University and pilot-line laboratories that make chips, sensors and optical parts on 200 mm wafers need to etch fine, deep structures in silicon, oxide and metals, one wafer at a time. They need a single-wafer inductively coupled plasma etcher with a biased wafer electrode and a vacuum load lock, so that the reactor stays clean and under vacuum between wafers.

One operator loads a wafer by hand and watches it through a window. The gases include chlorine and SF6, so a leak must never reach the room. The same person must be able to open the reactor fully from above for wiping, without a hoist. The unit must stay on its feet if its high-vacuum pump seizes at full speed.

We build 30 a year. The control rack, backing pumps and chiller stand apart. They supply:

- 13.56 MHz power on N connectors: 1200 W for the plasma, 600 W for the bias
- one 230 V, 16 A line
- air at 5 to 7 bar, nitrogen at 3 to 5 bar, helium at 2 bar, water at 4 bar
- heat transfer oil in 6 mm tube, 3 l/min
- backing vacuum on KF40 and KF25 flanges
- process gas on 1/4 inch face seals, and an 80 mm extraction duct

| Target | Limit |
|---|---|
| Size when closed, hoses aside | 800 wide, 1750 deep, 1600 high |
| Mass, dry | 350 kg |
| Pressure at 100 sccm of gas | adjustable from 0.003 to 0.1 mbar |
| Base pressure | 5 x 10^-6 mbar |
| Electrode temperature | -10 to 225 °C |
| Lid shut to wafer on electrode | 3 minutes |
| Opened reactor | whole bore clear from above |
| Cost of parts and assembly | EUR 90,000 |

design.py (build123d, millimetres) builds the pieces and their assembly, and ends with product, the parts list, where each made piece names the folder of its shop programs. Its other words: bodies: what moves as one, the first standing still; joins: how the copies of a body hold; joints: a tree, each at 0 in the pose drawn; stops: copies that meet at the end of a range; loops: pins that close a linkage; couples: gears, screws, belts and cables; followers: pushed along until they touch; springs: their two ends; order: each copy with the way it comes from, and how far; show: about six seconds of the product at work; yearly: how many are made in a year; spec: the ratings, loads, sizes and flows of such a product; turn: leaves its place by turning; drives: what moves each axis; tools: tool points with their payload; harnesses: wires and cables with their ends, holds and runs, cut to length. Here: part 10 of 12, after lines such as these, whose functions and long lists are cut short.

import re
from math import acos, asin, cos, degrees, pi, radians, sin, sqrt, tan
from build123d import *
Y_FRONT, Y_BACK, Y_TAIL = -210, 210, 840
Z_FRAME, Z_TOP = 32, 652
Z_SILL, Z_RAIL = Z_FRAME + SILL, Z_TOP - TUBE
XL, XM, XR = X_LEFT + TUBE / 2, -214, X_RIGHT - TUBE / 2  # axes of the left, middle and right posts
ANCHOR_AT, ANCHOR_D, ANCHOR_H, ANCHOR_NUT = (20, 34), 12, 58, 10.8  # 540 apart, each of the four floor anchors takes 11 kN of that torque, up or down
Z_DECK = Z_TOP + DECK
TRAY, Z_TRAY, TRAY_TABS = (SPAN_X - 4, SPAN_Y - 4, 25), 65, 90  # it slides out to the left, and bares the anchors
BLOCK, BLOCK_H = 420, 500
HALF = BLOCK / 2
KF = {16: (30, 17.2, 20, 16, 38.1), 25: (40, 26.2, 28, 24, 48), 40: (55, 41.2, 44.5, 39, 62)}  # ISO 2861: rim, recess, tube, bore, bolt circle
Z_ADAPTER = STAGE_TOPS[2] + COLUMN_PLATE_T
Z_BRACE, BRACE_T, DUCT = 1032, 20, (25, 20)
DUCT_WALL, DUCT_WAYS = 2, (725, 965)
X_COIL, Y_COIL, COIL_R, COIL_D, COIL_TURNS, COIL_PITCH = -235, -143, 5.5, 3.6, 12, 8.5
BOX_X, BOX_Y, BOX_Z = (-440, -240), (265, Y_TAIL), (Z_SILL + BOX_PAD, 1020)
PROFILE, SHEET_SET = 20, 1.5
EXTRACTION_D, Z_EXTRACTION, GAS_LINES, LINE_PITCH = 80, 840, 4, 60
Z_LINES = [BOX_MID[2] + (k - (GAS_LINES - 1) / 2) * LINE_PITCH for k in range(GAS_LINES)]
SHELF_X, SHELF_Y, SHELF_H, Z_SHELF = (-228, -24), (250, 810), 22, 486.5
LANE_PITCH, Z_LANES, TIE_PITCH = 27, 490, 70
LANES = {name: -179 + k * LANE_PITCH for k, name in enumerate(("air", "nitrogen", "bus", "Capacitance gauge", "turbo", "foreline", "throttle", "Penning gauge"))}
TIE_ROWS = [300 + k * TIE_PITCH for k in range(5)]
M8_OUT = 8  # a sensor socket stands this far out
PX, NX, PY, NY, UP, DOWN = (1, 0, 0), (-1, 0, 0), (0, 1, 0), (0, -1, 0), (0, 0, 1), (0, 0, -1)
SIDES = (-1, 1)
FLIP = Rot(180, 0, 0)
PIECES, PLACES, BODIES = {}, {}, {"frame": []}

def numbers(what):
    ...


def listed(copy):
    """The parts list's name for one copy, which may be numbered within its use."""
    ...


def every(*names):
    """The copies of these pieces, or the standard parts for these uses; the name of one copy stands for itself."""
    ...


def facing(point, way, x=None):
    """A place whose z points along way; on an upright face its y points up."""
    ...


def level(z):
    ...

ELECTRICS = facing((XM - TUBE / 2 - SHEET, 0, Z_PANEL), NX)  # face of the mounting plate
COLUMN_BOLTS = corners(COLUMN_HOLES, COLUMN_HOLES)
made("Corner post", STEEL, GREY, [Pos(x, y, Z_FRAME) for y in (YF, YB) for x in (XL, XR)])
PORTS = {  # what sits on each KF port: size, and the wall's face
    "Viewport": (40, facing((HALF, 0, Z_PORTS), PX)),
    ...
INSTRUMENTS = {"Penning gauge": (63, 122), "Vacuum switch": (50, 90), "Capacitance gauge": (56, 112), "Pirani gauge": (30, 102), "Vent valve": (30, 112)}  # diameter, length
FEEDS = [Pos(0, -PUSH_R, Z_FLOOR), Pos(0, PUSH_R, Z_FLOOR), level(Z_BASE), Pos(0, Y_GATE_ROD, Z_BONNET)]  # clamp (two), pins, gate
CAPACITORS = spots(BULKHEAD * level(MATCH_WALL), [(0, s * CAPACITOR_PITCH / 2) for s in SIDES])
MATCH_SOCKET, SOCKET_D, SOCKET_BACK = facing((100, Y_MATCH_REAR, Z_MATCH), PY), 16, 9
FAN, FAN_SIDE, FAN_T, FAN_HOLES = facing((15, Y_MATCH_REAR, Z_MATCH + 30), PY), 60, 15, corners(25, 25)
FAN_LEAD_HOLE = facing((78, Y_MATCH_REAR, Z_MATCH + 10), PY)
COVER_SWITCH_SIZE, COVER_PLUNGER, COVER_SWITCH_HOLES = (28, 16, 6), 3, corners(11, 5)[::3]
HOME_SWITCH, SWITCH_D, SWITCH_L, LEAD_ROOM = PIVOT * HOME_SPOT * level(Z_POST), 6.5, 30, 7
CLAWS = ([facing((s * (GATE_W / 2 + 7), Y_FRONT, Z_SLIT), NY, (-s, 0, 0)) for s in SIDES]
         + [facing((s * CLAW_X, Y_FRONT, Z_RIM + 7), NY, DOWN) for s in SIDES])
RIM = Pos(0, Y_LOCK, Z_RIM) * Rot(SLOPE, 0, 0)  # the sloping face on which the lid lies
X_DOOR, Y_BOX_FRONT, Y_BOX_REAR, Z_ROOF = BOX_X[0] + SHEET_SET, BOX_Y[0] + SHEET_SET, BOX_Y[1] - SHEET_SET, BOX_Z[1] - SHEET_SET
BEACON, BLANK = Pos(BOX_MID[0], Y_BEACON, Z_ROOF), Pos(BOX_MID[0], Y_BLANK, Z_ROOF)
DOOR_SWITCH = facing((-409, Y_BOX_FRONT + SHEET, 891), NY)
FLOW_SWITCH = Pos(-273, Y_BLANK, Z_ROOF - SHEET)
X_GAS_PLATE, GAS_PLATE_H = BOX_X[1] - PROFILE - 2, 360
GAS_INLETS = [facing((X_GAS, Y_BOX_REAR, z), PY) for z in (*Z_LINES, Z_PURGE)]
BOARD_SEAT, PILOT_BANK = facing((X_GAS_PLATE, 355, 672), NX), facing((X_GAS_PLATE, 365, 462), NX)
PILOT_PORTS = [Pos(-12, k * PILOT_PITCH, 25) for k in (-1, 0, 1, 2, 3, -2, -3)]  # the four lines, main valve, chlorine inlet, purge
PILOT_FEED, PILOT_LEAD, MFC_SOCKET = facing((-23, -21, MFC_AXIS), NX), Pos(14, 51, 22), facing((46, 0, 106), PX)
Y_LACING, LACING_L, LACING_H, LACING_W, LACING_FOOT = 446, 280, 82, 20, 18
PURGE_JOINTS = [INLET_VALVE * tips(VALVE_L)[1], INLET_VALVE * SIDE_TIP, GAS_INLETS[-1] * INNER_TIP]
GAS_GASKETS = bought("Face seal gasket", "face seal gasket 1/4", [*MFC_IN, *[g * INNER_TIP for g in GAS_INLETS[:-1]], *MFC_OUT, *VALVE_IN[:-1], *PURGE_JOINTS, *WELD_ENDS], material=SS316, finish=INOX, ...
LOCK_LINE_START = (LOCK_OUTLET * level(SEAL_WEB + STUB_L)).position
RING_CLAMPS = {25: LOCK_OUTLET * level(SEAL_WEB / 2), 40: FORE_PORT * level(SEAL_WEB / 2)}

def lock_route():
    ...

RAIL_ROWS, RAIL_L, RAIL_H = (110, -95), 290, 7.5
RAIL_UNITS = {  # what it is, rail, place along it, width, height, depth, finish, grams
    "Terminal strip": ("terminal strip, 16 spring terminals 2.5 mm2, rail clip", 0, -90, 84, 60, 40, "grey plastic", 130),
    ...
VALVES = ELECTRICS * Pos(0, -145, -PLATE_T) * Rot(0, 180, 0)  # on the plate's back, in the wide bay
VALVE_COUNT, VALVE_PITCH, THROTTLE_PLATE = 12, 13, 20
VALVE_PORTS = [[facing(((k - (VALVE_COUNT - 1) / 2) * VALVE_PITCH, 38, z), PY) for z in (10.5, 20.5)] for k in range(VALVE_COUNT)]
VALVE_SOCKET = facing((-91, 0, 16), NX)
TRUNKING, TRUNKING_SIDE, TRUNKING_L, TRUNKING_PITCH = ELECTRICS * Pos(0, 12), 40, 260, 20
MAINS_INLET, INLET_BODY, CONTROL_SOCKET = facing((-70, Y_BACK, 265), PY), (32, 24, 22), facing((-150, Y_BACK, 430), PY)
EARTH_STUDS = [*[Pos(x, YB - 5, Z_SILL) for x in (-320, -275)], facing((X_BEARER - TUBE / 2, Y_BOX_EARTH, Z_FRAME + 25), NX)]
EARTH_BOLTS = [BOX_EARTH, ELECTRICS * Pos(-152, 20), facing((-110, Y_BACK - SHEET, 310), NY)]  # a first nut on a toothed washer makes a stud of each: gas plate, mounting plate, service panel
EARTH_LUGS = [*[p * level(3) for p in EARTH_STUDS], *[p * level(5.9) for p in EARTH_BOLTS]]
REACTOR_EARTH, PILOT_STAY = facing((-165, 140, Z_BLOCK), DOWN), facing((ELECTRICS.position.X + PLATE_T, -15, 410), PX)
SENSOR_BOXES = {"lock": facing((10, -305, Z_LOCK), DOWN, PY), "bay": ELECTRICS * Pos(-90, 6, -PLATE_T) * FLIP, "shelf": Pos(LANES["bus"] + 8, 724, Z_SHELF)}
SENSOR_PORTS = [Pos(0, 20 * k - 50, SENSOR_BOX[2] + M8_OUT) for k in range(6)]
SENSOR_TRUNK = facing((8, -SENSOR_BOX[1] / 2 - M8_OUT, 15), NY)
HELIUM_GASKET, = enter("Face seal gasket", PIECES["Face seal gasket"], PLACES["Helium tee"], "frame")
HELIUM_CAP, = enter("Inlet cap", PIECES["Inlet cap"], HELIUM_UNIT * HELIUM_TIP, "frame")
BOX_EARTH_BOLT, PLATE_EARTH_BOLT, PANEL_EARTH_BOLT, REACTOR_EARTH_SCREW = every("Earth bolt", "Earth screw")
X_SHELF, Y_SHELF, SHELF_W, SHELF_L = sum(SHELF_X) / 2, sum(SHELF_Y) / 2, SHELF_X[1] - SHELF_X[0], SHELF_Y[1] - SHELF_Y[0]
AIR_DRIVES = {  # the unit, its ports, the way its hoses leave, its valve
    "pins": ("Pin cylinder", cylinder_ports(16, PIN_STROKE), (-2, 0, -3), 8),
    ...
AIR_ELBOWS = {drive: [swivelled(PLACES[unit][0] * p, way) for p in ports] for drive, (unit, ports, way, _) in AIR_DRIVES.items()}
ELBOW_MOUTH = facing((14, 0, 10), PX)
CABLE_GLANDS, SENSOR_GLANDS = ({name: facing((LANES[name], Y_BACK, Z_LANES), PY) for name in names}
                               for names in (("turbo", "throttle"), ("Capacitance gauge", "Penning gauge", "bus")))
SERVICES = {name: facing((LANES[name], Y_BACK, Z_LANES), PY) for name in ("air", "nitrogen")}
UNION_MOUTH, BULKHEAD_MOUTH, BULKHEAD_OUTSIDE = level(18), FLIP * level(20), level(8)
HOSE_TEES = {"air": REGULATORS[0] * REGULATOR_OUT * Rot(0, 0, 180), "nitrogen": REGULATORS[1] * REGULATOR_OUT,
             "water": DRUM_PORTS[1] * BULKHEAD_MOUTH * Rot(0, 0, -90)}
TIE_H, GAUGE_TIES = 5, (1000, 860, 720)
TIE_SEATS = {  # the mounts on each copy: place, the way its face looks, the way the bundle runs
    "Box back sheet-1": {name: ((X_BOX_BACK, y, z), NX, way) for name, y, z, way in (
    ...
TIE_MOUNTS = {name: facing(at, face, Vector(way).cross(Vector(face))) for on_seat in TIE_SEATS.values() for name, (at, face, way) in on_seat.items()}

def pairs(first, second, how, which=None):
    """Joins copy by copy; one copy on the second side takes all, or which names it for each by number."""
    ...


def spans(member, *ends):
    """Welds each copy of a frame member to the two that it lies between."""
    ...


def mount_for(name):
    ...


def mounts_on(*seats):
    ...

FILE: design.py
def box_joints():
    profiles = [(c, at) for n in PIECES if n.endswith(" profile") for c, at in zip(every(n), PLACES[n])]
    return [[corner, c, "press"] for corner, place in zip(every("Corner connector"), PLACES["Corner connector"])
            for c, at in profiles if (place.position - at.position).cross(at.z_axis.direction).length < 1]


POSTS, MIDDLE, TAIL = every("Corner post"), every("Middle post"), every("Tail post")
TAB_POSTS = [POSTS[0], MIDDLE[0], MIDDLE[0], POSTS[1], POSTS[2], POSTS[0], POSTS[1], POSTS[3], MIDDLE[1], POSTS[2], POSTS[3], MIDDLE[1], MIDDLE[1], MIDDLE[0], *every("Side sill")]
JOINS = [
    # the frame is MAG welded on its hidden faces
    *spans("Cross sill", POSTS[:2], POSTS[2:], TAIL),
    *spans("Side sill", POSTS[0::2], POSTS[1::2]),
    *spans("Tail sill", (POSTS[2], TAIL[0]), (POSTS[3], TAIL[1]), ("Cross sill-2", "Cross sill-3")),
    *spans("Front rail", POSTS[:2]),
    *spans("Rear rail", POSTS[2:]),
    *spans("Side rail", POSTS[0::2], POSTS[1::2], ("Front rail-1", "Rear rail-1")),
    *spans("Middle post", ("Cross sill-1", "Front rail-1"), ("Cross sill-2", "Rear rail-1")),
    *spans("Pump beam", ("Tail sill-2", "Tail sill-3")),
    *spans("Pump post", ("Pump beam-1", "Pump seat-1")),
    *spans("Column seat", ("Side rail-1", "Side rail-3")),
    *pairs("Column bush", "Front rail", "weld"),
    *[[bush, f"{rail} rail-1", "weld"] for bush, rail in zip(every("Rail bush"), ("Front", "Front", "Rear", "Rear"))],
    *[[arm, seat, "weld"] for arm, seat in zip(every("Shelf arm"), ("Pump post-1", MIDDLE[1]))],
    *pairs("Post cap", "Corner post", "weld", (1, 3)),
    *pairs("Foot plate", "Cross sill", "weld", (1, 1, 3, 3)),
    *pairs("Foot bush", "Foot plate", "weld"),
    *spans("Anchor gusset", *[(f"Cross sill-{j}", f"Side sill-{i}") for j in (1, 2) for i in (1, 2)]),
    *pairs("Box pad", "Tail sill", "weld", (1, 1, 3, 3)),
    *[[tab, TAB_POSTS[k // 2], "weld"] for k, tab in enumerate(every("Panel tab"))],
    *pairs("Tube plug", "Tail post", "press"),
    *[[stud, seat, "weld"] for stud, seat in zip(every("Earth stud"), ("Cross sill-2", "Cross sill-2", "Tail sill-3"))],
    *[["Drip tray-1", tab, "rests"] for tab in every("Panel tab")[-4:]],
    # vacuum parts are TIG welded; the bellows' diaphragms by laser, edge to edge with their lips
    # each bellows is welded to its rod as well, which is of another body: that end stands under "springs"
    *spans("Front spool tube", ("Spool flange-1", "Throttle ring-1")),
    *spans("Rear spool tube", ("Spool flange-2", "Throttle ring-1")),
    *pairs("Clamp bellows", "Bellows flange", "weld"),
    *pairs("Pin bellows", "Bellows flange-3", "weld"),
    *pairs("Gate bellows", "Bellows flange-4", "weld"),
    *pairs("Dish", "Pedestal", "weld"),
    *spans("Lock line", ("Lock line flange-1", "Lock line hose-1")),
    *spans("Lock line tail", ("Lock line flange-2", "Lock line hose-1")),
    *pairs("Lock line plate", "Lock line tail", "weld"),
    *pairs("Dump stub", "Lock line tail", "weld"),
    *pairs("Manifold plug", "Gas manifold", "weld"),
    *[[copy, "Gas manifold-1" if k <= GAS_LINES else "Gas line-1", "weld"] for k, copy in enumerate(every("Weld end"))],
    *spans("Can shell", ("Can flange-1", "Can floor-1")),
    *pairs("Electrode base", "Electrode body", "braze"),
    *pairs("Service tube", "Electrode base", "braze"),
    *pairs("Antenna spiral", "Antenna hub", "solder"),  # the antenna is silver-brazed on the bench
    *pairs("Antenna spiral", "Earth ring", "solder"),
    *pairs("Feed post", "Antenna hub", "solder"),
    *pairs("Antenna union", "Antenna spiral", "crimp"),  # in these four a nut swages a ferrule onto the tube
    *pairs("Electrode union", "Service tube", "crimp"),
    *pairs("Helium dump valve", "Dump stub", "crimp"),
    *pairs("Probe gland", "Thermocouple", "crimp"),
    *pairs("Flange cap 25", "Lock line flange-2", "snap"),
    *pairs("Flange cap 40", "Foreline valve", "snap"),
    *pairs("Ring clamp 40", "Foreline valve", "clamp"),
    *pairs("Ring clamp 40", "Turbo pump", "clamp"),
    *pairs("Skirt strip", "Right skirt", "weld"),  # spot welds
    *pairs("Throttle seal", "Throttle ring", "press"),
    *[[bush, f"{seat}-1", "press"] for bush, seat in zip(every("Guide bush"), ("Floor flange", "Floor flange", "Electrode base", "Gate bonnet", "Throttle ring", "Throttle ring"))],
    *pairs("Gate glide", "Gate", "press"),
    *pairs("Gate axle", "Gate carrier", "press"),
    *pairs("Wall roller", "Gate axle", "press"),
    *pairs("Ramp roller", "Gate axle", "press"),
    *pairs("Lock dowel", "Gate housing", "press"),
    *pairs("Spider guide", "Electrode body", "press"),
    *pairs("Gate rod", "Gate piston", "glue"),  # thread lock; the yoke's and the pin coupling's threads take it too
    *pairs("Door magnet", "Box door", "glue"),
    *pairs("Floor dowel", "Floor flange", "press"),  # these and the arm's are m6 in H7, drawn at their nominal size
    *pairs("Gas ring", "Reactor block", "rests"),
    *pairs("Source O-ring", "Reactor block", "rests"),
    *pairs("Quartz plate", "Source flange", "rests"),
    *pairs("Cover ring", "Chuck plate", "rests"),
    *pairs("Lip seal", "Chuck plate", "rests"),
    *pairs("Lift pin", "Pin spider", "rests"),
    *pairs("Screw cap", "Clamp ring", "rests"),
    *pairs("Knuckle bush", "Knuckle", "press"),
    *pairs("Stop pin", "Pivot base", "press"),
    *pairs("Arm dowel", "Source arm", "press"),
    *pairs("Hinge pin", "Lock lid", "press"),
    *pairs("Shoulder pulley", "Shoulder housing", "press"),
    *pairs("Shoulder seal", "Shoulder housing", "press"),
    *pairs("Shoulder bearing inner ring", "Shoulder shaft", "press"),  # the journals here and at the elbow are k5, drawn at their nominal size
    *pairs("Elbow axle", "Upper link", "press"),
    *pairs("Idler bearing", "Idler eccentric", "press"),
    *pairs("Elbow hub", "Forearm", "press"),
    *pairs("Pulley flange", "Elbow hub", "press"),
    *pairs("Elbow bearing inner ring", "Elbow axle", "press"),
    *pairs("Elbow bearing outer ring", "Elbow hub", "press"),
    *pairs("Wrist bearing inner ring", "Wrist pulley", "press"),
    *pairs("Wrist bearing outer ring", "Forearm", "press"),
    *box_joints(),
    *pairs("Trunking lid", "Trunking", "snap"),
    *pairs("Edge guard", "Mounting plate", "clamp"),
    *[[mount, seat, "glue"] for seat in TIE_SEATS for mount in mounts_on(seat)],
    *pairs("Door grip", "Box door", "snap"),
    *[[f"{name}-1", f"Top hat rail-{unit[1] + 1}", "clamp"] for name, unit in RAIL_UNITS.items()],
]


# ======================================================================== Order of assembly
def put(way, travel, *names, **more):
    return {"put": every(*names), "from": list(way), "travel": travel, **more}


def each(way, travel, *names):
    """One step for each of these."""
    return [put(way, travel, name) for name in names]


def fit(*names, travel=None, sign=1):
    """Each copy goes in along its own z; a screw from just beyond its length. Copies in one list go in together."""
    steps = []
    for name in names:
        ways = {}
        for copy in every(name) if isinstance(name, str) else name:
            piece, _, k = copy.rpartition("-")
            ways.setdefault(tuple(round(sign * v, 5) + 0.0 for v in PLACES[piece][int(k) - 1].z_axis.direction), []).append(copy)
        steps += [put(way, travel or numbers(PIECES[piece]["bought"])[-1] + 2, *some) for way, some in ways.items()]
    return steps


def some(name, first, last):
    return every(name)[first - 1:last]


def group(name, start, *steps):
    return {"group": name, "steps": [{"put": every(start)}, *steps]}


def stuck_on(*seats):
    return [step for seat in seats for step in fit(mounts_on(seat), travel=10)]


def bought_with(name):
    """The pieces of one bought unit."""
    return [other for other in PIECES if PIECES[other].get("bought") == PIECES[name]["bought"]]


def on_port(name):
    size, face = PORTS[name]
    n, k = list(PORTS).index(name), [other for other in PORTS if PORTS[other][0] == size].index(name)
    out, aside = face.z_axis.direction, face.y_axis.direction
    return [put(out, 20, f"Centring ring {size}-{k + 1}"), put(out, 20, *bought_with(name)),
            put(aside, 30, f"Bulkhead clamp {size}-{2 * k + 1}"), put(-aside, 30, f"Bulkhead clamp {size}-{2 * k + 2}"),
            *each(out, 21, *some("Port screw", 6 * n + 1, 6 * n + 6))]


def feedthrough(k, rod, bellows):
    """Rod, bellows and flange are welded aside, and go in from below."""
    return [group(f"feedthrough {k}", rod, *each(UP, 200, bellows, f"Bellows flange-{k}", f"Bellows O-ring-{k}")),
            put(DOWN, 20, f"Guide bush-{k}"), put(DOWN, 120, f"@feedthrough {k}"), put(DOWN, 18, *some("Bellows screw", 4 * k - 3, 4 * k))]


def elbows(drive):
    return fit(*every(f"{drive} elbow"), travel=10)


def idler_on(k):
    return [group(f"idler {k}", f"Idler eccentric-{k}", put(UP, 10, f"Idler bearing-{k}")), put(UP, 30, f"@idler {k}"), *fit(*some("Idler screw", k, k))]


def gaskets(way, row):
    """One gasket in each gas line."""
    return put(way, 15, *some("Face seal gasket", GAS_LINES * row + 1, GAS_LINES * (row + 1)))


def shod(unit, shoes, first):
    """Each of these gas units with its shoe; first: the screws that others have taken."""
    return [group(f"{unit.lower()} {k + 1}", copy, put(PX, 20, under), *fit(some("Gas part screw", first + 2 * k + 1, first + 2 * k + 2))) for k, (copy, under) in enumerate(zip(every(unit), every(shoes)))]


def ring_clamped(size):
    up, k = RING_CLAMPS[size].y_axis.direction, 2 * list(RING_CLAMPS).index(size)
    return [put(up, 32, f"Ring clamp {size}-1"), put(-up, 32, f"Ring clamp {size}-2"), *fit(*some("Ring clamp screw", k + 1, k + 2))]


def box_ring(name, crosses, connectors, longs, sheet):
    """The floor or the roof of the gas box, in its four profiles."""
    ends = [group(f"{name} {end}", f"Box cross profile-{c}", put(NX, 40, f"Corner connector-{k}"), put(PX, 40, f"Corner connector-{k + 1}"))
            for end, c, k in zip(("front", "rear"), crosses, connectors)]
    return [*ends, group(name, f"@{name} front", put(PY, 40, longs), put(PY, 560, sheet), put(PY, 40, f"@{name} rear"))]


LID_UP, LAST_GASKETS, LAST_ENDS = RIM.z_axis.direction, GAS_GASKETS[-3:], every("Weld end")[-2:]
PURGE_GASKETS = some("Face seal gasket", 4 * GAS_LINES + 1, 4 * GAS_LINES + len(PURGE_JOINTS))
ORDER = [
    # frame
    {"put": ["Cross sill-2"]},
    *each(UP, 100, "Corner post", "Cross sill-1", "Side sill", "Tail sill", "Tail post", "Cross sill-3", "Middle post", "Front rail", "Rear rail", "Side rail",
          "Pump beam", "Pump post", "Pump seat", "Column seat", "Column bush", "Rail bush", "Post cap", "Box pad", "Shelf arm"),
    *each(DOWN, 20, "Anchor gusset", "Foot plate", "Foot bush"), *fit("Panel tab", travel=30), put(UP, 20, *some("Earth stud", 1, 2), "Tube plug"), put(NX, 20, "Earth stud-3"),
    put(DOWN, 50, "Levelling foot"), put(UP, ANCHOR_H, "Anchor stud"), put(DOWN, ANCHOR_H, *some("Anchor nut", 1, 4)), put(UP, 20, *some("Anchor nut", 5, 8)),
    {"put": ["Drip tray-1"], "path": [[0, 0, Z_SILL - Z_TRAY + 2], [-700, 0, 0]]},
    group("deck", "Deck", *stuck_on("Deck-1")), put(UP, 20, "@deck"), *fit("Deck screw"), *stuck_on("Side rail-3", "Rear rail-1", "Pump post-1"),
    # reactor
    *each(UP, 50, "Plinth bar", "Reactor block"), *fit("Reactor bolt"),
    # electrode
    group("electrode", "Electrode base", put(UP, 20, "Electrode body"), put(DOWN, 20, "Service tube"),
          *feedthrough(3, "Pin rod", "Pin bellows"), *each(DOWN, 60, "Cartridge heater", "Keeper washer", "Keeper screw", "Thermal cut-out", "Probe gland"),
          *each(DOWN, 80, "Thermocouple", "RF rod", "Pin coupling"),
          *each(UP, 40, "Spider guide", "Pin spider"), *fit("Spider screw", travel=40), *each(UP, 20, "Chuck O-ring", "Chuck plate", "Lip seal"), *fit("Chuck screw"),
          *each(DOWN, 450, "Insulator O-ring-2", "Insulator")),
    group("pedestal", "Pedestal", *each(UP, 20, "Dish", "Insulator O-ring-1"), put(UP, 450, "@electrode"),
          *each(DOWN, 270, "Insulating sleeve", "Disc spring stack", "Electrode screw", "Pin pillar"),
          group("pin drive", "Pin cylinder bar", put(DOWN, 30, "Pin cylinder", "Pin piston"), *fit("Pin cylinder screw"), *elbows("pins")),
          put(DOWN, 200, "@pin drive"), put(DOWN, 200, "Pin bar screw"),
          put(UP, 120, "Dark space shield"), *fit("Shield screw"),
          group("clamp cage", "Lift ring", put(UP, 20, "Clamp rod"), *fit("Rod foot screw")), put(DOWN, 330, "@clamp cage"),
          *each(DOWN, 200, "Pedestal O-ring", "Floor flange"), *fit("Pedestal screw", travel=35),
          *feedthrough(1, "Push rod-1", "Clamp bellows-1"), *feedthrough(2, "Push rod-2", "Clamp bellows-2"), *fit("Lift ring screw"),
          group("clamp drive", "Clamp cylinder bar", put(UP, 100, "Clamp cylinder", "Clamp piston"), *fit("Clamp cylinder screw"), *elbows("clamp")),
          put(DOWN, 250, "@clamp drive"), *fit("Clamp bar screw"), put(DOWN, 100, "Clamp yoke"), *fit("Yoke screw"), *each(DOWN, 200, "Floor dowel", "Electrode union")),
    put(UP, BLOCK_H, "Floor O-ring"), put(UP, 660, "@pedestal"), {"put": every("Floor screw", REACTOR_EARTH_SCREW), "path": [[0, 0, -170], [400, 0, 0]]},
    *each(UP, 200, "Lift pin", "Cover ring", "Clamp ring", "Clamp screw", "Screw cap"),
    group("gas ring", "Gas ring", put(DOWN, 20, "Lower gas O-ring"), put(UP, 40, "Upper gas O-ring")), *each(UP, 200, "@gas ring", "Source O-ring"),
    group("can", "Can floor", *each(UP, 20, "Can shell", "Can flange"), put(DOWN, 20, "Can grommet", "Hose grommet"), put(UP, 130, "RF filter"), put(DOWN, 20, "RF filter nut"),
          put(PX, 20, "Can hatch"), *fit("Hatch screw")),
    put(DOWN, 160, "@can"), {"put": every("Can screw"), "path": [[0, 0, -170], [400, 0, 0]]},
    put(DOWN, 60, "Bias matching unit"), *fit("Bias unit screw"), put(DOWN, 20, "Bias plug"),
    *fit("Plinth cover", "Plinth cover screw", some("Water clip", 1, 4), some("Water clip screw", 1, 4), travel=30),
    *fit("Plinth grommet", travel=15, sign=-1), *[step for name in list(PORTS)[:4] for step in on_port(name)],
    *stuck_on("Reactor block-1", "Can floor-1", "Bias matching unit-1"),
    *each(NX, 20, "Inlet O-ring", "Inlet flange"), *fit("Inlet screw"), *each(NX, 20, LAST_GASKETS[2], LAST_ENDS[1]),
    # pump line
    group("throttle", "Throttle ring", *each(NY, 20, "Front spool tube", "Spool flange-1"), *each(PY, 20, "Rear spool tube", "Spool flange-2"),
          put(DOWN, 30, *every("Guide bush")[len(FEEDS):]), put(DOWN, 250, "Throttle shaft"), put(DOWN, 30, "Throttle seal"), put(PY, 130, "Throttle disc"), *fit("Disc screw"),
          put(DOWN, 40, "Throttle motor", "Throttle motor output"), *fit("Throttle motor screw")),
    *each(PY, 30, "ISO centring ring-1", "@throttle"), *fit(*every("Spool screw")),
    put(PY, 30, "ISO centring ring-2"), put(PY, 30, "Turbo pump", "Turbo rotor"), *fit(*every("Turbo bolt")), *fit(*every("Turbo nut"), travel=16),
    put(PY, 220, "Pump cradle"), *fit("Cradle screw"), put(PX, 20, "Line ring 40"), put(PX, 20, *bought_with("Foreline valve")), *ring_clamped(40), put(UP, 10, "Vacuum valve elbow-2"),
    *fit("Flange cap 40", "Sealing gas valve", travel=15), *stuck_on("Foreline valve-1", "Pump cradle-1", "Turbo pump-1"),
    # gate valve, arm and lock
    group("gate", "Gate carrier", put(NY, 30, "Wall roller", "Ramp roller"), *fit("Gate axle"), put(UP, 40, "Gate spring"), {"put": ["Gate-1"], "path": [[0, 0, 2.5], [0, 40, 0]]},
          put(PX, 10, "Gate cheek-1"), put(NX, 10, "Gate cheek-2"), *fit("Cheek screw"), *fit("Gate O-ring", "Gate glide", travel=10)),
    group("gate valve", "Gate bonnet", *feedthrough(4, "Gate rod", "Gate bellows"), *each(UP, 100, "Bonnet O-ring", "@gate"), {"put": every("Carrier nut"), "path": [[0, 0, 9], [0, -30, 0]]},
          put(UP, 130, "Gate housing"), *fit("Bonnet screw", "Lock dowel"), put(DOWN, 20, "Gate pillar"),
          group("gate drive", "Gate cylinder bar", put(DOWN, 70, "Gate cylinder", "Gate piston"), *fit("Gate cylinder screw"), *elbows("gate")),
          put(DOWN, 70, "@gate drive"), *fit("Gate bar screw"), *fit("Slit O-ring", travel=10)),
    group("shoulder", "Shoulder housing", *each(UP, 100, "Shoulder seal", "Shoulder pulley", "Shoulder O-ring", "Shoulder shaft"),
          put(DOWN, 80, "Shoulder bearing inner ring-1", "Shoulder bearing outer ring-1"), put(DOWN, 80, "Bearing spacer"),
          put(DOWN, 80, "Shoulder bearing inner ring-2", "Shoulder bearing outer ring-2"), *each(DOWN, 80, "Shoulder circlip", "Bearing retainer"),
          put(DOWN, 30, "Arm actuator", "Arm actuator shaft"), *fit("Actuator screw"), *elbows("arm")),
    group("forearm", "Elbow hub", put(DOWN, 20, "Pulley flange-1"), *each(UP, 20, "Pulley flange-2", "Forearm"), put(DOWN, 20, "Elbow bearing inner ring-1", "Elbow bearing outer ring-1"),
          put(UP, 20, "Elbow bearing inner ring-2", "Elbow bearing outer ring-2"), put(UP, 20, "Wrist bearing inner ring", "Wrist bearing outer ring"),
          put(UP, 20, "Wrist keeper"), *fit("Wrist keeper screw"), put(UP, 20, "Wrist pulley"), put(DOWN, 20, "Wrist cap"), *fit("Wrist cap screw")),
    group("lid", "Lock lid", *each(LID_UP, 20, "Sight O-ring", "Sight glass", "Sight cushion", "Sight ring", "Lid handle"), *fit("Sight screw", "Handle screw", travel=60)),
    group("lock", "Lock body", put(PY, 30, "@gate valve"), *fit("Lock screw", travel=70), *[step for name in list(PORTS)[4:] for step in on_port(name)],
          put(DOWN, 50, "@shoulder"), *fit("Shoulder screw"),
          group("upper link", "Upper link", *each(UP, 40, "Elbow axle", "@forearm", "Elbow pulley", "Elbow pulley screw", "Wrist band"), *idler_on(2)),
          put(UP, 110, "@upper link"), *fit("Upper link screw"),
          {"put": ["Shoulder band-1"], "in_place": "threaded"},  # endless: it is slipped slack over the forearm and onto its pulleys
          *idler_on(1), put(UP, 80, "Fork"), *fit("Fork screw"),
          *fit("Hinge plate", travel=20), *fit("Hinge screw", travel=22),
          *fit("Lid switch", "Lid switch screw", "Vacuum valve elbow-1", "Sensor box-1", some("Sensor box screw", 1, 2), travel=35), *stuck_on("Lock body-1")),
    group("lock line", "Lock line", put(NY, 20, "Lock line flange-1"), *each(PY, 40, "Lock line hose", "Lock line tail", "Lock line plate", "Lock line flange-2"), put(NX, 10, "Dump stub")),
    *fit("Wide front panel", "Hose clip-1", some("Clip screw", 1, 1), travel=30), put(NY, 520, "@lock line"), put(NY, 20, "Line ring 25"),
    group("dump valve", "Helium dump valve", put(NX, 10, "Vacuum valve elbow-3")), {"put": ["@dump valve"], "path": [[-16, 0, 0], [0, 200, 0]]},
    put(NY, 60, "@lock"), *ring_clamped(25), *[put(-c.x_axis.direction, 30, f"Claw-{k + 1}") for k, c in enumerate(CLAWS)], *fit("Claw screw"),
    put(UP, 80, "Wafer"), *each(LID_UP, 40, "Lid O-ring", "@lid"), *fit("Hinge pin"),
    *[put((s, 0, 0), 30, f"Gas spring tube-{k}", f"Gas spring rod-{k}", *[f"{n}-{i}" for n in ("Ball socket", "Ball stud") for i in (k, k + 2)])
      for k, s in enumerate(SIDES, 1)],  # the studs are screwed in first, and the sockets snap onto them with the lid open
    # source and lift
    group("antenna", "Antenna spiral", *each(UP, 50, "Antenna hub", "Feed post", "Earth ring", "Antenna union")),
    group("drum", "Drum", put(NX, 60, "Source arm"), *fit("Arm screw"), put(NX, 20, "Arm dowel"), put(NX, 40, "Knuckle"), *fit("Knuckle screw"),
          put(DOWN, 20, "Knuckle bush-1"), put(UP, 20, "Knuckle bush-2"),
          *fit(every("Hose bulkhead")[-1], "Return bulkhead", "Hose tee-3", "Hose stay-1", "Water clip-5", some("Water clip screw", 5, 5), travel=25), *stuck_on("Drum-1")),
    group("source", "Source flange", *each(UP, 50, "Quartz plate", "Window O-ring", "Coupling window", "Antenna support", "Seat lug", "Seat lug screw", "Retaining ring", "Drum collar"),
          *each(UP, 80, "Retaining screw", "@antenna", "Earth ring screw", "@drum"), *fit("Drum screw"),
          *each(PY, 20, "Match saddle", "Match front wall"), *fit("Saddle screw"), put(PY, 240, "Feed rod"), put(PY, 20, "Match bulkhead"), put(NY, 14, *some("Bulkhead screw", 1, 2)),
          put(PX, 120, "Input capacitor", "Vacuum capacitor"), *fit("Capacitor screw"), put(PY, 100, "Capacitor lug"), *each(NX, 100, "Lug screw", "Match coil"),
          group("match rear wall", "Match rear wall", put(NY, 20, "Cover switch"), *fit("Cover switch screw")),
          put(PY, 20, "@match rear wall"), put(PY, 14, *some("Bulkhead screw", 3, 4)), put(PY, 45, "RF jack"), *fit("RF jack screw"), put(PY, 20, "Jack cap"),
          put(PY, 20, "Match fan"), *fit("Fan screw"), put(PY, 20, "Fan grommet", "Match socket"),
          *fit("Feed set screw", "Lug set screw"),
          group("drum lid", "Drum lid", put(UP, 20, "Top port"), *fit("Top port screw")), put(UP, 40, "@drum lid"), *fit("Drum lid screw"),
          put(PY, 200, "Match floor"), *fit("Match floor screw"), put(UP, 200, "Match cover"), *fit("Match cover screw")),
    put(UP, 20, "Guide cone", "Seat switch"), *fit("Seat switch screw"),
    put(NX, 30, "Column brace"), *fit("Brace screw", travel=50), put(NX, 200, "Column base", "Lower wiper", "Column ram", "Upper wiper"),
    *[{"put": [copy], "path": [[0, 0, 27], [0, 2 * y, 0]]} for copy, (_, y) in zip(every("Column screw"), COLUMN_BOLTS)],
    put(NY, 30, "Cable duct"), *fit("Duct screw"), put(UP, 20, "Adapter plate"), *fit("Adapter screw"),
    group("pivot", "Pivot base", put(UP, 40, "Stop pin", "Home switch"), *fit("Home switch screw", travel=45), *each(UP, 20, "Thrust washer", "@source"), put(NX, 120, "Pivot post"),
          *fit("Pivot post screw", travel=65), put(UP, 150, "Pivot pin"), *fit("Pin set screw", travel=40)),
    put(UP, 50, "@pivot"), *fit("Pivot base screw"),
    {"put": ["Coiled cable-1"], "in_place": "threaded"},
    # controls
    *[group(f"rail {k}", f"Top hat rail-{k}", *each(NY, 320, *[n for n, unit in RAIL_UNITS.items() if unit[1] == k - 1])) for k in (1, 2)],
    group("controls", "Mounting plate", *each(NX, 20, "@rail 1", "@rail 2"), *fit("Rail screw", travel=130), put(PX, 20, "Valve terminal"),
          *fit("Valve terminal screw", "Hose stay-2", "Stay nut", "Hose clip-2", "Hose clip-3", some("Clip screw", 2, 3), "Sensor box-2", *some("Sensor box screw", 3, 4), travel=70),
          *fit(PLATE_EARTH_BOLT), *each(NX, 20, "Earth washer-8", "Earth nut-8", "Earth washer-5", "Earth nut-5"),
          *fit("Trunking", "Trunking screw", travel=130), put(UP, 10, "Edge guard"), *stuck_on("Mounting plate-1"), put(NX, 100, "Trunking lid")),
    put(NX, 300, "@controls"), *fit("Mounting plate screw"), *[put(UP, 15, *some(name, 1, 2)) for name in ("Earth washer", "Earth nut")],
    group("rear panel", "Rear panel", put(NY, 20, "Conduit gland", "Box gland-1"), put(PY, 20, "Gland nut", "Box gland nut-1", "Panel grommet")), put(PY, 40, "@rear panel"),
    group("service panel", "Service panel", *fit(PANEL_EARTH_BOLT), *each(NY, 20, "Earth washer-9", "Earth nut-9", "Earth washer-6", "Earth nut-6"),
          put(PY, 30, "Cable gland", "Sensor gland", "Hose gland", "Mains inlet", "Control socket", *some("Hose bulkhead", 1, len(SERVICES))), *fit("Mains inlet screw"),
          put(NY, 30, "Cable gland nut", "Sensor gland nut", "Hose bulkhead nut", "Control socket nut", "Mains inlet nut", "Helium controller", "Bias inlet"),
          *each(NY, 15, HELIUM_GASKET, "Helium tee"), put(PY, 30, "Helium screw", HELIUM_CAP, "Bias inlet nut"),
          *fit("Oil bush", "Oil bulkhead", "Oil bulkhead nut", travel=30)),
    put(PY, 150, "@service panel"),
    *fit("Line plate screw"), *fit(*some("Panel screw", 5, 8), *some("Panel screw", 17, 24)), put(PY, 15, "Flange cap 25"),
    # media shelf
    group("water in", "Water block-1", *fit("Water valve", "Hose nipple-1", "Hose fitting-1", "Hose fitting-2", travel=12)),
    group("water out", "Water block-2", *fit("Hose nipple-2", "Flow sensor", travel=12)),
    *[group(f"regulator {k}", f"Regulator-{k}", *fit(f"Hose fitting-{k + 2}", f"Hose tee-{k}", travel=14)) for k in (1, 2)],
    group("shelf", "Shelf", put(DOWN, 10, "Sensor box nut"), *each(UP, 70, "@water in", "@water out", "@regulator 1", "@regulator 2", "Sensor box-3"),
          *fit("Water block screw", "Regulator screw", some("Sensor box screw", 5, 6))),
    put(PY, SHELF_L, "@shelf"), *stuck_on("Shelf-1"), {"put": every("Shelf screw"), "path": [[0, 0, 2 * SHELF_H], [-400, 0, 0]]},
    # gas box
    *box_ring("box floor", (1, 2), (1, 3), "Box sill profile", "Box floor"),
    *box_ring("box roof", (3, 4), (5, 7), "Box long profile", "Box roof"),
    group("manifold", "Gas manifold", *fit("Manifold plug", travel=10), *fit(*some("Weld end", 1, GAS_LINES + 1), travel=10, sign=-1)),
    *shod("Flow controller", "Controller shoe", 0), *shod("Gas valve", "Valve shoe", 2 * GAS_LINES),
    group("gas plate", "Gas plate", put(PX, 10, "Shoe nut"), *each(NX, 20, *[f"@flow controller {k + 1}" for k in range(GAS_LINES)]), gaskets(PY, 0), put(PY, 20, "Gas filter", "Chlorine filter"),
          *each(PY, 20, PURGE_GASKETS[0], "Inlet valve"), *each(UP, 20, PURGE_GASKETS[1], "Purge valve"), put(PY, 20, PURGE_GASKETS[2]), gaskets(PY, 1),
          gaskets(NY, 2), put(NY, 20, "Gas union"), gaskets(NY, 3), *each(NY, 20, *[f"@gas valve {k + 1}" for k in range(GAS_LINES)]), put(NY, 15, *GAS_GASKETS[-3 - GAS_LINES:-3]),
          *each(NY, 20, "@manifold", LAST_GASKETS[0], f"@gas valve {GAS_LINES + 1}", LAST_GASKETS[1], LAST_ENDS[0]), *each(NX, 20, "Pilot bank", "Gas valve elbow"), *fit("Shoe screw"),
          *stuck_on("Gas plate-1"), group("lacing bar", "Lacing bar", *stuck_on("Lacing bar-1")), *each(NX, 20, "@lacing bar", "Standoff", "Gas board"),
          *fit("Lacing bar screw", "Board screw", BOX_EARTH_BOLT), put(PX, 10, "Lacing bar nut"), *each(NX, 20, "Earth washer-7", "Earth nut-7", "Earth washer-4", "Earth nut-4")),
    group("gas box", "@box floor", put(UP, 15, "Floor grommet"), *each(UP, 40, "Box door profile", "Box back profile"), put(UP, 620, "@gas plate"), *fit("Gas plate screw"),
          *each(UP, 880, "Box back sheet", "Box front sheet", "Box rear sheet", "Door seal"), put(UP, 100, "Door bracket"), *fit("Bracket screw"), put(UP, 40, "@box roof"),
          put(PY, 20, "Door switch"), {"put": ["Extraction switch-1"], "path": [[-12, 0, 0], [0, 0, -60], [-200, 0, 0]]}, put(UP, 20, "Roof blank"), put(PY, 20, "Extraction spigot"),
          *[{"put": [copy], "path": [[0, -60, 0], [-200, 0, 0]]} for copy in every("Spigot screw")],
          *fit("Door switch screw", "Extraction switch screw", "Blank screw"), {"put": every("Gas inlet nut"), "path": [[-110, 0, 0], [0, -40, 0], [-200, 0, 0]]},
          put(PY, 40, "Gas inlet"), put(PY, 40, *some("Inlet cap", 1, len(GAS_INLETS))),
          *fit("Box air inlet", "Box gland-2", travel=25), put(NX, 20, "Box air nut"), put(NY, 20, "Box gland nut-2"),
          *stuck_on("Box back sheet-1"), *[{"put": mounts_on(f"Box {side} sheet-1"), "path": [[0, off, 0], [-200, 0, 0]]} for side, off in (("front", 45), ("rear", -25))],
          put(UP, 20, "Beacon base", "Beacon dome"), put(DOWN, 20, "Beacon nut")),
    *each(NX, 15, "Earth washer-3", "Earth nut-3"), put(NX, 250, "@gas box"), *fit("Box screw"), {"put": ["Gas line-1"], "path": [[0, -30, 2.5], [0, 0, 900]]},
    {"put": ["Gas line grommet-1"], "in_place": "opened"}, put(UP, 20, "Pipe clip"), *fit("Pipe clip screw"),
    group("door", "Box door", put(NX, 30, "Door grip"), put(PX, 20, "Door magnet")),
    put(UP, 10, "@door", turn={"at": [X_DOOR, 0, BOX_Z[0] + PROFILE], "axis": NY, "angle": 2}), *fit("Door screw"),
    # panels and skirt
    *fit("Front panel", "Side panel", travel=30), *fit(*some("Panel screw", 1, 4), *some("Panel screw", 9, 16)),
    put(NY, 20, "Skirt bar"), *fit("Skirt bar screw", travel=28), put((-0.8, -0.6, 0), 300, "Left skirt"),
    group("right skirt", "Right skirt", put(NY, 20, "Skirt strip")), put((0.8, -0.6, 0), 300, "@right skirt"), *fit("Skirt screw"),
]


# ======================================================================== Wiring
# Supplies come from the rack, which stands apart and carries the stop button:
#   230 V 10 A: mains inlet, isolator, breaker with residual current trip; from there to the power supply, and through the contactor to the terminal strip
#   24 V 10 A: power supply, then the field controller, which fuses each of its outputs
#   13.56 MHz: 1200 W to the source's RF jack, 600 W to the bias inlet
# Loads and sensors, with what drives them and the harness that reaches them:
#   Column motor, 24 V 4 A: column driver, while a key on the rack is held, "Column"
#   Throttle motor and encoder, 24 V 1.5 A: field controller, "Throttle"
#   Turbo pump, 230 V 650 W: terminal strip, "Turbo"
#   Cartridge heaters, 230 V 1200 W: heater relay, "Heater supply", RF filter, thermal cut-out, "Heaters"
#   Thermocouple: "Heaters", RF filter, "Thermocouple", field controller
#   Match capacitors and fan, 24 V: from the rack by the match socket, "Match drives"
#   Valve terminal, "Valves": clamp and pins, "Electrode air"; gate and arm, "Lock air"; lock pump, foreline and helium dump valves, "Pilot air"
#   Sensor box in the bay, "Bay bus": both reactor gauges, helium controller, bias matching unit, reed switches of clamp and pins
#   Sensor box under the lock, "Lock bus": Pirani gauge, vent valve, lid switch, reed switches of gate and arm
#   Sensor box on the shelf, "Shelf bus": water valve, sealing gas valve; the flow and pressure sensors, without which RF, turbo and gas stay off
#   Gas board, "Gas box": flow controllers, pilot bank, beacon; its relay hangs on the door and extraction switches
#   Protective earth: inlet, service panel and frame, "Mains"; mounting plate, "Earth"; reactor, "Reactor earth"; gas plate, "Gas box earth";
#     the other panels by their screws, on bare metal
#   Seat switch, "Reactor guards", and the rack's stop loop, "Rack": safety relays, which drop the contactor, RF, gas and the air drives; the stop loop drops the column too
#   Vacuum switch, "Reactor guards": its contact lies in series with the RF and gas enables; the column lifts only while it reads the room's pressure
#   Home switch, "Source home": the column lowers only while the source is over its seat
#   Cover switch, "Match drives": in the source generator's interlock loop
def end(copy, by, mouth, **more):
    return {"on": listed(copy), "by": by, "at": list(mouth.position), "out": list(mouth.z_axis.direction), **more}


def hold(copy, eye=Location()):
    piece, _, k = copy.rpartition("-")
    eye = PLACES[piece][int(k) - 1] * eye
    return {"by": listed(copy), "at": list(eye.position), "along": list(eye.z_axis.direction)}


def terminals(unit, x, pitch=5, side=1, tier=None):
    """Ferrules in the upper (1) or lower (-1) terminals of a unit on a rail."""
    height, depth = RAIL_UNITS[unit][4:6]
    return end(f"{unit}-1", "ferrule", PLACES[unit][0] * facing((x, side * height / 2, tier or 0.55 * depth), (0, side, 0)), row=PY, pitch=pitch)


def tied(name, d):
    """A bundle of that diameter on one of the tie mounts."""
    mount = TIE_MOUNTS[name]
    return {"tie": mount_for(name), "at": list((mount * level(TIE_H + d / 2)).position), "along": list(mount.y_axis.direction)}


def tied_round(copy, at, along):
    return {"tie": copy, "at": list(at), "along": along}


def on_shelf(lane, d, *rows):
    """The ties of a cable or hose in its lane."""
    return {f"row {k}": tied_round("Shelf-1", (LANES[lane], TIE_ROWS[k], Z_SHELF + d / 2), PY) for k in rows}


def beside_lock_line(stretch, share, side):
    """A pilot hose on that side of one of the line's straights."""
    edge = lock_route().order_edges()[stretch]
    return tied_round("Lock line-1", LOCK_LINE_START + edge @ share + Vector(side) * (KF[25][2] / 2 + 2), list(edge % share))


def gland(name):
    piece, places, middle = ("Cable gland", CABLE_GLANDS, 8.5) if name in CABLE_GLANDS else ("Sensor gland", SENSOR_GLANDS, 7)
    return hold(f"{piece}-{list(places).index(name) + 1}", level(middle))


def breakout(place, along):
    return {"at": list(place.position), "along": along}


def cable(kind, d, start, finish, nets, amps=0.05):
    """Its cores run pin to pin, in the colours of DIN 47100; the first two carry amps."""
    return {"kind": kind, "d": d, "from": start, "to": finish,
            "cores": [[net, str(k), str(k), colour, amps if k < 3 else 0.05] for k, (net, colour) in enumerate(zip(nets, CORE_COLOURS), 1)]}


def link(name, after, first, second, way, kind, d, nets=(), amps=0.05, **holds):
    """One cable or hose between two ends."""
    return {"name": name, "after": after, "ends": {"a": first, "b": second}, "holds": holds, "runs": [["a", *way, "b"]],
            "cables": [cable(kind, d, "a", "b", nets, amps) if nets else {"kind": kind, "d": d, "from": "a", "to": "b"}]}


def on_board(ref):
    return {"board": "Gas board-1", "ref": ref}


def on_box(box, port=None, **more):
    """A plug in one of a sensor box's sockets, or in that of its bus."""
    return end(f"Sensor box-{list(SENSOR_BOXES).index(box) + 1}", "M8 4", SENSOR_BOXES[box] * (SENSOR_TRUNK if port is None else SENSOR_PORTS[port]), keyed="numbered sleeves", **more)


def on_unit(name, by, mouth, k=0, **more):
    return end(f"{name}-{k + 1}", by, PLACES[name][k] * mouth, **more)


def on_tee(name, mouth):
    return on_unit("Hose tee", "fitting", mouth, list(HOSE_TEES).index(name))


def on_bulkhead(k, mouth=BULKHEAD_MOUTH):
    return on_unit("Hose bulkhead", "fitting", mouth, k)


def on_gauge(name):
    return on_unit(name, "M8 4", level(INSTRUMENTS[name][1] + M8_OUT), row=PX)


def air_harness(name, after, drives, holds, trunk, lengths, hose):
    """Two hoses to each drive, bundled from the breakout "valves" to the hold that drives names for it."""
    ends, runs, between = {}, [{"via": trunk, "cover": "ties"}], []
    for drive in drives:
        for k, port in enumerate("AB"):
            valve, far, elbow = f"{drive} valve {port}", f"{drive} {port}", f"{drive} elbow-{k + 1}"
            ends[valve] = end("Valve terminal-1", "fitting", VALVES * VALVE_PORTS[AIR_DRIVES[drive][3]][k], after="@service panel")
            ends[far] = end(elbow, "fitting", AIR_ELBOWS[drive][k] * ELBOW_MOUTH)
            runs += [[valve, VALVE_TAIL, "valves"], [drives[drive], lengths[far], far]]
            between.append((valve, far))
    return {"name": name, "after": after, "ends": ends, "holds": holds, "runs": runs, "cables": hoses(hose, *between)}


def union_end(piece, k):
    return on_unit(piece, "fitting", UNION_MOUTH, k)


def hoses(kind, *between):
    return [{"kind": kind[0], "d": kind[1], "from": a, "to": b} for a, b in between]


def over_valves(x):
    return {"at": list((VALVES * Pos(x, 110, 12)).position), "along": UP}


X_CONDUIT, Z_CONDUIT, X_DUCT, VALVE_TAIL = -325, Z_DECK + 8, -HALF - DUCT[0] / 2, 77
CORE_COLOURS = ("white", "brown", "green", "yellow", "grey", "pink", "blue", "red", "black", "violet", "grey-pink", "red-blue", "white-green", "brown-green")
LIVE, NEUTRAL, EARTH, PLUS, MINUS, SIGNAL = "1.5 mm2 brown", "1.5 mm2 blue", "1.5 mm2 green-yellow", "1 mm2 red 600 V", "1 mm2 black 600 V", "0.5 mm2 violet 600 V"
LOW_TIER, BUS, PHASES = 14, ("+24V", "GND", "BUS_A", "BUS_B"), {"A+": "black", "A-": "green", "B+": "red", "B-": "blue"}
SENSOR_CABLE, REED_CABLE, GAUGE, REEDS = ("4x0.25 screened cable", 5), ("3x0.14 cable", 2.9), ("+24V", "GND", "SIGNAL", "COMMON"), ("+24V", "IN", "OUT")
PILOT_HOSE, HOSE, PTFE_HOSE = ("PU hose 4x2.5", 4), ("PU hose 6x4", 6), ("PTFE hose 6x4", 6)
LINES, LATE, SPAN = range(1, GAS_LINES + 1), {"after": "@service panel"}, 2 * TIE_PITCH + 1
CHLORINE_PILOTS = (GAS_LINES + 1, GAS_LINES + 2)
BOARD_ON, BOX_ON, CONTROLS_ON, SHELF_ON, TRUNKING_ON = (every(f"{use} screw")[-1] for use in ("Board", "Box", "Mounting plate", "Shelf", "Trunking"))
HARNESSES = [
    {"name": "Mains", "after": "@service panel",
     "ends": {"inlet": end("Mains inlet-1", "spade 6.3", MAINS_INLET * FLIP * level(INLET_BODY[2]), row=PX, pitch=10),
              "stud": end("Earth stud-1", "ring M6", EARTH_STUDS[0] * facing((0, 0, 3), NY), row=UP),
              "panel": end(PANEL_EARTH_BOLT, "ring M6", facing(EARTH_LUGS[5].position, NX), row=NY),
              "supply": terminals("Power supply", 0, 7.5, -1, 38), **{unit.lower(): terminals(unit, 0, 16, -1) for unit in ("Isolator", "Breaker", "Contactor")}},
     "holds": {name: breakout(ELECTRICS * Pos(x, -208, 46), NY) for name, x in (("left", -85), ("middle", -45), ("right", -5))},
     "runs": [{"via": ["inlet", 355, [-110, 80, 190], [-225, 20, 140], "middle"], "cover": "sleeve"}, ["inlet", 130, "panel"], ["middle", 75, "isolator"], ["left", 42, "middle", 42, "right"],
              ["left", 53, "supply"], ["left", 115, "stud"], ["right", 75, "breaker"], ["right", 75, "contactor"]],
     "wires": [["L IN", "inlet.1", "isolator.1", LIVE, 9.5], ["N IN", "inlet.3", "isolator.2", NEUTRAL, 9.5], ["PE", "inlet.2", "stud.1", EARTH], ["PE", "stud.1", "supply.3", EARTH],
               ["PE", "inlet.2", "panel.1", EARTH],
               ["L FUSED", "breaker.1", "supply.1", LIVE, 1.2], ["N FUSED", "breaker.2", "supply.2", NEUTRAL, 1.2],
               ["L FUSED", "breaker.1", "contactor.1", LIVE, 8.3], ["N FUSED", "breaker.2", "contactor.2", NEUTRAL, 8.3]]},
    {"name": "Earth", "after": CONTROLS_ON,
     "ends": {"stud": end("Earth stud-2", "ring M6", EARTH_STUDS[1] * facing((0, 0, 3), NY), row=UP),
              "plate": end(PLATE_EARTH_BOLT, "ring M6", facing(EARTH_LUGS[4].position, DOWN), row=NX), "strip": terminals("Terminal strip", -38, side=-1)},
     "holds": {"tie": tied("earth", 3), "fork": breakout(EARTH_BOLTS[1] * Pos(0, -55, 16), UP)},
     "runs": [["stud", 140, "tie", 100, "fork", 48, "plate"], ["fork", 120, "strip"]],
     "wires": [["PE", "stud.1", "plate.1", EARTH], ["PE", "plate.1", "strip.1", EARTH]]},
    {"name": "Reactor earth", "after": CONTROLS_ON,
     "ends": {"strip": terminals("Terminal strip", -38), "reactor": end(REACTOR_EARTH_SCREW, "ring M5", facing(REACTOR_EARTH.position, NY), row=DOWN)},
     "holds": {"rail": tied("reactor earth", 3.6)}, "runs": [["strip", 130, "rail", 135, [-172, 115, 615], "reactor"]], "wires": [["PE", "strip.1", "reactor.1", "2.5 mm2 green-yellow"]]},
    {"name": "Gas box earth", "after": BOX_ON,
     "ends": {"frame": end("Earth stud-3", "ring M6", facing(EARTH_LUGS[2].position, UP), row=NX), "plate": end(BOX_EARTH_BOLT, "ring M6", facing(EARTH_LUGS[3].position, DOWN), row=NX)},
     "holds": {"floor": hold("Floor grommet-1"), **{tie: tied(f"box earth {tie}", 3.6) for tie in ("low", "high")}},
     "runs": [["frame", 50, "floor", 105, "low", 101, "high", 100, "plate"]], "wires": [["PE", "frame.1", "plate.1", "2.5 mm2 green-yellow"]]},

    {"name": "Cabinet", "after": TRUNKING_ON,
     "ends": {"supply": terminals("Power supply", 6, 6, tier=LOW_TIER), "strip": terminals("Terminal strip", -10, side=-1, tier=LOW_TIER),
              "isolator": terminals("Isolator", 0, 16, tier=LOW_TIER), "breaker": terminals("Breaker", 0, 16, tier=LOW_TIER), "contactor": terminals("Contactor", 0, 7, tier=LOW_TIER),
              "relay": terminals("Heater relay", 0, tier=LOW_TIER), "driver": terminals("Column driver", 0, tier=LOW_TIER),
              "feed": terminals("Field controller", -62, side=-1, tier=LOW_TIER), "outputs": terminals("Field controller", 18, 3.5, -1, LOW_TIER)},
     "holds": {f"slot {k}": breakout(TRUNKING * Pos(2 * TRUNKING_PITCH * k - 135, 0, RAIL_H + LOW_TIER), NY) for k in range(1, 6)},
     "runs": [{"via": ["slot 1", 40, "slot 2", 40, "slot 3", 40, "slot 4", 40, "slot 5"], "in": "Trunking-1"}, ["supply", 42, "slot 1"], ["strip", 70, "slot 1"], ["isolator", 65, "slot 2"],
              ["breaker", 65, "slot 3"], ["feed", 46, "slot 3"], ["contactor", 65, "slot 4"], ["relay", 55, "slot 5"], ["outputs", 46, "slot 5"], ["slot 5", 75, "driver"]],
     "wires": [["L ON", "isolator.1", "breaker.1", "2.5 mm2 brown", 9.5], ["N ON", "isolator.2", "breaker.2", "2.5 mm2 blue", 9.5],
               ["L", "contactor.1", "strip.1", LIVE, 8.3], ["N", "contactor.2", "strip.2", NEUTRAL, 8.3], ["L", "strip.3", "relay.1", LIVE, 5.3], ["HEAT", "relay.2", "strip.4", LIVE, 5.3],
               ["+24V", "supply.1", "feed.1", PLUS, 5], ["GND", "supply.2", "feed.2", MINUS, 5], ["+24V LIFT", "outputs.1", "driver.1", PLUS, 4], ["GND", "supply.3", "driver.2", MINUS, 4],
               ["UP", "outputs.2", "driver.3", SIGNAL, 0.02], ["DOWN", "outputs.3", "driver.4", SIGNAL, 0.02],
               ["HEAT ON", "outputs.4", "relay.3", SIGNAL, 0.02], ["GND", "outputs.5", "relay.4", SIGNAL, 0.02],
               ["RUN", "feed.3", "contactor.3", SIGNAL, 0.1], ["GND", "feed.4", "contactor.4", SIGNAL, 0.1]]},
    link("Rack", "@service panel", end("Control socket-1", "solder", CONTROL_SOCKET * FLIP * level(SOCKET_BACK), row=PX, pitch=1.5), terminals("Field controller", -50, 3.5, tier=LOW_TIER),
         [125, "low", 108, "high", 125], "8x0.25 cable", 6.2, ("LINK+", "LINK-", "GND", "STOP 1", "STOP 2", "+24V", "RF ENABLE 1", "RF ENABLE 2"),
         low=tied("rack low", 6.2), high=tied("rack high", 6.2)),
    link("Valves", "Trunking lid-1", end("Valve terminal-1", "D-sub 15", VALVES * VALVE_SOCKET, row=UP), terminals("Field controller", 58, 3.5, tier=LOW_TIER),
         [130, [-200, -165, 260], "low", 101, "middle", 91, "high", 145], "14x0.14 cable", 6.1, ("GND", *[f"VALVE {k + 1}" for k in range(VALVE_COUNT)]), 0.5,
         **{tie: tied(f"valves {tie}", 6.1) for tie in ("low", "middle", "high")}),
    link("Gas box", BOX_ON, terminals("Field controller", -75, 3.5), on_board("J1"), [150, "deck", 150, "frame", 76, "box", 135],
         "6x0.34 cable", 5.8, ("+24V_IN", *BUS[1:], "GAS_ENABLE", "GAS_SAFE"), 1.2, deck=tied("gas box", 5.8), frame=hold("Box gland-1", level(7)), box=hold("Box gland-2", level(7))),
    {"name": "Flow controllers", "after": BOARD_ON,
     "ends": {**{f"board {k}": on_board(f"J{k + 1}") for k in LINES}, **{f"unit {k}": on_unit("Flow controller", "M8 4", MFC_SOCKET, k - 1, row=UP, keyed="numbered sleeves") for k in LINES}},
     "holds": {"fork": breakout(Pos(X_GAS_PLATE - LACING_H, Y_LACING - 22, Z_LINES[-1] + 20), (-1, 1, 0)), **{f"tie {k}": tied(f"controller {k}", 8) for k in LINES[:-1]}},
     "runs": [*[[f"board {k}", 80, "fork"] for k in LINES], ["fork", 53, "tie 3", 62, "tie 2", 62, "tie 1"], ["fork", 150, "unit 4"], *[[f"tie {k}", 145, f"unit {k}"] for k in LINES[:-1]]],
     "cables": [cable("4x0.14 cable", 3.8, f"board {k}", f"unit {k}", BUS, 0.2) for k in LINES]},
    link("Pilots", "Beacon nut-1", on_board("J6"), end("Pilot bank-1", "lead", PILOT_BANK * PILOT_LEAD), [140, "tie", 130], "8x0.14 cable", 4.8,
         ("+24V_GAS", *[f"PILOT{k + 1}" for k in range(len(PILOT_PORTS))]), 0.3, tie=tied("pilots", 4.8)),
    {"name": "Gas valve air", "after": BOARD_ON,
     "ends": {**{f"pilot {k}": on_unit("Pilot bank", "fitting", PILOT_PORTS[k - 1]) for k in LINES[1:]},
              **{f"valve {k}": on_unit("Gas valve elbow", "fitting", ELBOW_MOUTH, k - 1) for k in LINES[1:]}},
     "holds": {f"tie {k}": tied(f"gas valve {k}", 8) for k in LINES[1:]},
     "runs": [*[[f"pilot {k}", 115, "tie 2"] for k in LINES[1:]], ["tie 2", 62, "tie 3", 62, "tie 4"], *[[f"tie {k}", 67, f"valve {k}"] for k in LINES[1:]]],
     "cables": hoses(PILOT_HOSE, *[(f"pilot {k}", f"valve {k}") for k in LINES[1:]])},
    *[link(name, BOARD_ON, on_unit("Pilot bank", "fitting", PILOT_PORTS[k]), on_unit("Gas valve elbow", "fitting", ELBOW_MOUTH, k), [length], *PILOT_HOSE)
      for name, k, length in (("First valve air", 0, 150), ("Main valve air", GAS_LINES, 100))],
    {"name": "Chlorine valve air", "after": "Beacon nut-1",
     "ends": {f"{name} {k}": on_unit(unit, "fitting", *where) for k in CHLORINE_PILOTS
              for name, unit, *where in (("pilot", "Pilot bank", PILOT_PORTS[k]), ("valve", "Gas valve elbow", ELBOW_MOUTH, k))},
     "holds": {f"tie {k}": tied(f"chlorine {k}", 8) for k in range(5)},
     "runs": [*[[f"pilot {k}", 150, "tie 0"] for k in CHLORINE_PILOTS], ["tie 0", 121, "tie 1", 128, "tie 2", 135, "tie 3", 107, "tie 4"],
              *[["tie 4", length, f"valve {k}"] for k, length in zip(CHLORINE_PILOTS, (80, 140))]],
     "cables": hoses(PILOT_HOSE, *[(f"pilot {k}", f"valve {k}") for k in CHLORINE_PILOTS])},
    link("Gas box air", "Beacon nut-1", on_unit("Box air inlet", "fitting", BULKHEAD_MOUTH), on_unit("Pilot bank", "fitting", PILOT_FEED), [150, "tie", 150], *HOSE, tie=tied("box air", 6)),
    {"name": "Gas box guards", "after": "Beacon nut-1",
     "ends": {"board": on_board("J7") | {"fitted_in_place": True}, "door": end("Door switch-1", "lead", DOOR_SWITCH * FLIP * level(35)), "beacon": end("Beacon base-1", "lead", BEACON * FLIP * level(14)),
              "extraction": end("Extraction switch-1", "screw", FLOW_SWITCH * FLIP * level(40), row=PX, pitch=5)},
     "holds": {name: tied(name, bundle) for name, bundle in (("riser", 4.4), ("corner", 3.6), ("roof", 2.6))} | {"sheet": tied("door", 2.6), "lamp": tied("beacon", 3.6)},
     "runs": [{"via": via, "cover": "sleeve"} for via in (["board", 120, "riser", 125, "corner", 120, "lamp", 125, "roof", 115, "extraction"], ["riser", 145, "sheet", 110, "door"], ["lamp", 140, "beacon"])],
     "wires": [[net, f"board.{k}", far, f"AWG24 {colour}", 0.05] for k, (net, far, colour) in enumerate((
         ("GAS_ENABLE", "door.1", "brown"), ("DOOR_SHUT", "door.2", "white"), ("DOOR_SHUT", "extraction.1", "white"), ("COIL", "extraction.2", "green"),
         ("+24V", "beacon.1", "red"), ("BEACON", "beacon.2", "black")), 1)]},
    {"name": "Match drives", "after": "Match socket-1",
     "ends": {"socket": end("Match socket-1", "solder", MATCH_SOCKET * FLIP * level(SOCKET_BACK), row=PX, pitch=1.2), "fan": end("Match fan-1", "solder", FAN * facing((-FAN_SIDE / 2, -20, 10), NX), pitch=2.5),
              "cover": on_unit("Cover switch", "solder", facing((0, -COVER_SWITCH_SIZE[1] / 2, COVER_SWITCH_SIZE[2] / 2), NY), row=PX, pitch=5),
              **{name: end(every("Input capacitor", "Vacuum capacitor")[k - 1], "lead", motor * facing((-10, s * 21, 34), (0, s, 0)), row=PX, pitch=1.5)
                 for k, (name, motor, s) in enumerate(zip(("load", "tune"), CAPACITORS, (1, -1)), 1)}},
     "holds": {"fork": breakout(MATCH_SOCKET * level(-40), NY)},
     "runs": [["socket", 31, "fork", 45, "load"], ["fork", 45, "tune"], ["fork", 80, "cover"],
              {"via": ["fan", 95, *[list((FAN_LEAD_HOLE * level(z)).position) for z in (5, -11)], "fork"], "cover": "sleeve"}],
     "wires": [[f"{motor.upper()} {phase}", f"socket.{4 * m + k}", f"{motor}.{k}", f"AWG26 {colour}", 0.8] for m, motor in enumerate(("load", "tune")) for k, (phase, colour) in enumerate(PHASES.items(), 1)]
     + [["FAN+", "socket.9", "fan.1", "AWG26 red", 0.1], ["FAN-", "socket.10", "fan.2", "AWG26 black", 0.1],
        ["RF LOOP OUT", "socket.11", "cover.1", "AWG26 yellow", 0.02], ["RF LOOP BACK", "socket.12", "cover.2", "AWG26 white", 0.02]]},
    {"name": "Home switch", "after": "Coiled cable-1",
     "ends": {"switch": end("Home switch-1", "lead", HOME_SWITCH * FLIP * level(SWITCH_L), row=PY, pitch=1.1),
              "tail": {"by": "splice", "body": "lift", "at": [X_COIL - 9, Y_COIL - COIL_R - 4.2, Z_ADAPTER + LEAD_ROOM / 2], "along": [0.9, 0.42, 0]}},
     "runs": [["switch", 50, "tail"]], "wires": [["+24V", "switch.1", "tail.1", "AWG28 brown", 0.02], ["HOME", "switch.2", "tail.2", "AWG28 blue", 0.02]]},
    link("Source home", CONTROLS_ON, end("Coiled cable-1", "lead", facing((X_COIL, Y_COIL - COIL_R, Z_BRACE), DOWN), pitch=1.5), terminals("Field controller", 75, 3.5),
         [46, "high", 400, [X_DUCT, Y_FRONT + 22, DUCT_WAYS[1]], *[[X_DUCT, Y_FRONT + 15, z] for z in (DUCT_WAYS[1] - 15, 859, DUCT_WAYS[0] + 15)], [X_DUCT, Y_FRONT + 22, DUCT_WAYS[0]],
          [X_DUCT - 8, -150, 690], "cover", 115, [XM + 38, -116, Z_TOP - 20], "rail", 120], "2x0.25 cable", COIL_D, ("+24V", "HOME"), 0.02,
         high=tied("home high", COIL_D), cover=hold("Plinth grommet-1"), rail=tied("home", COIL_D)),
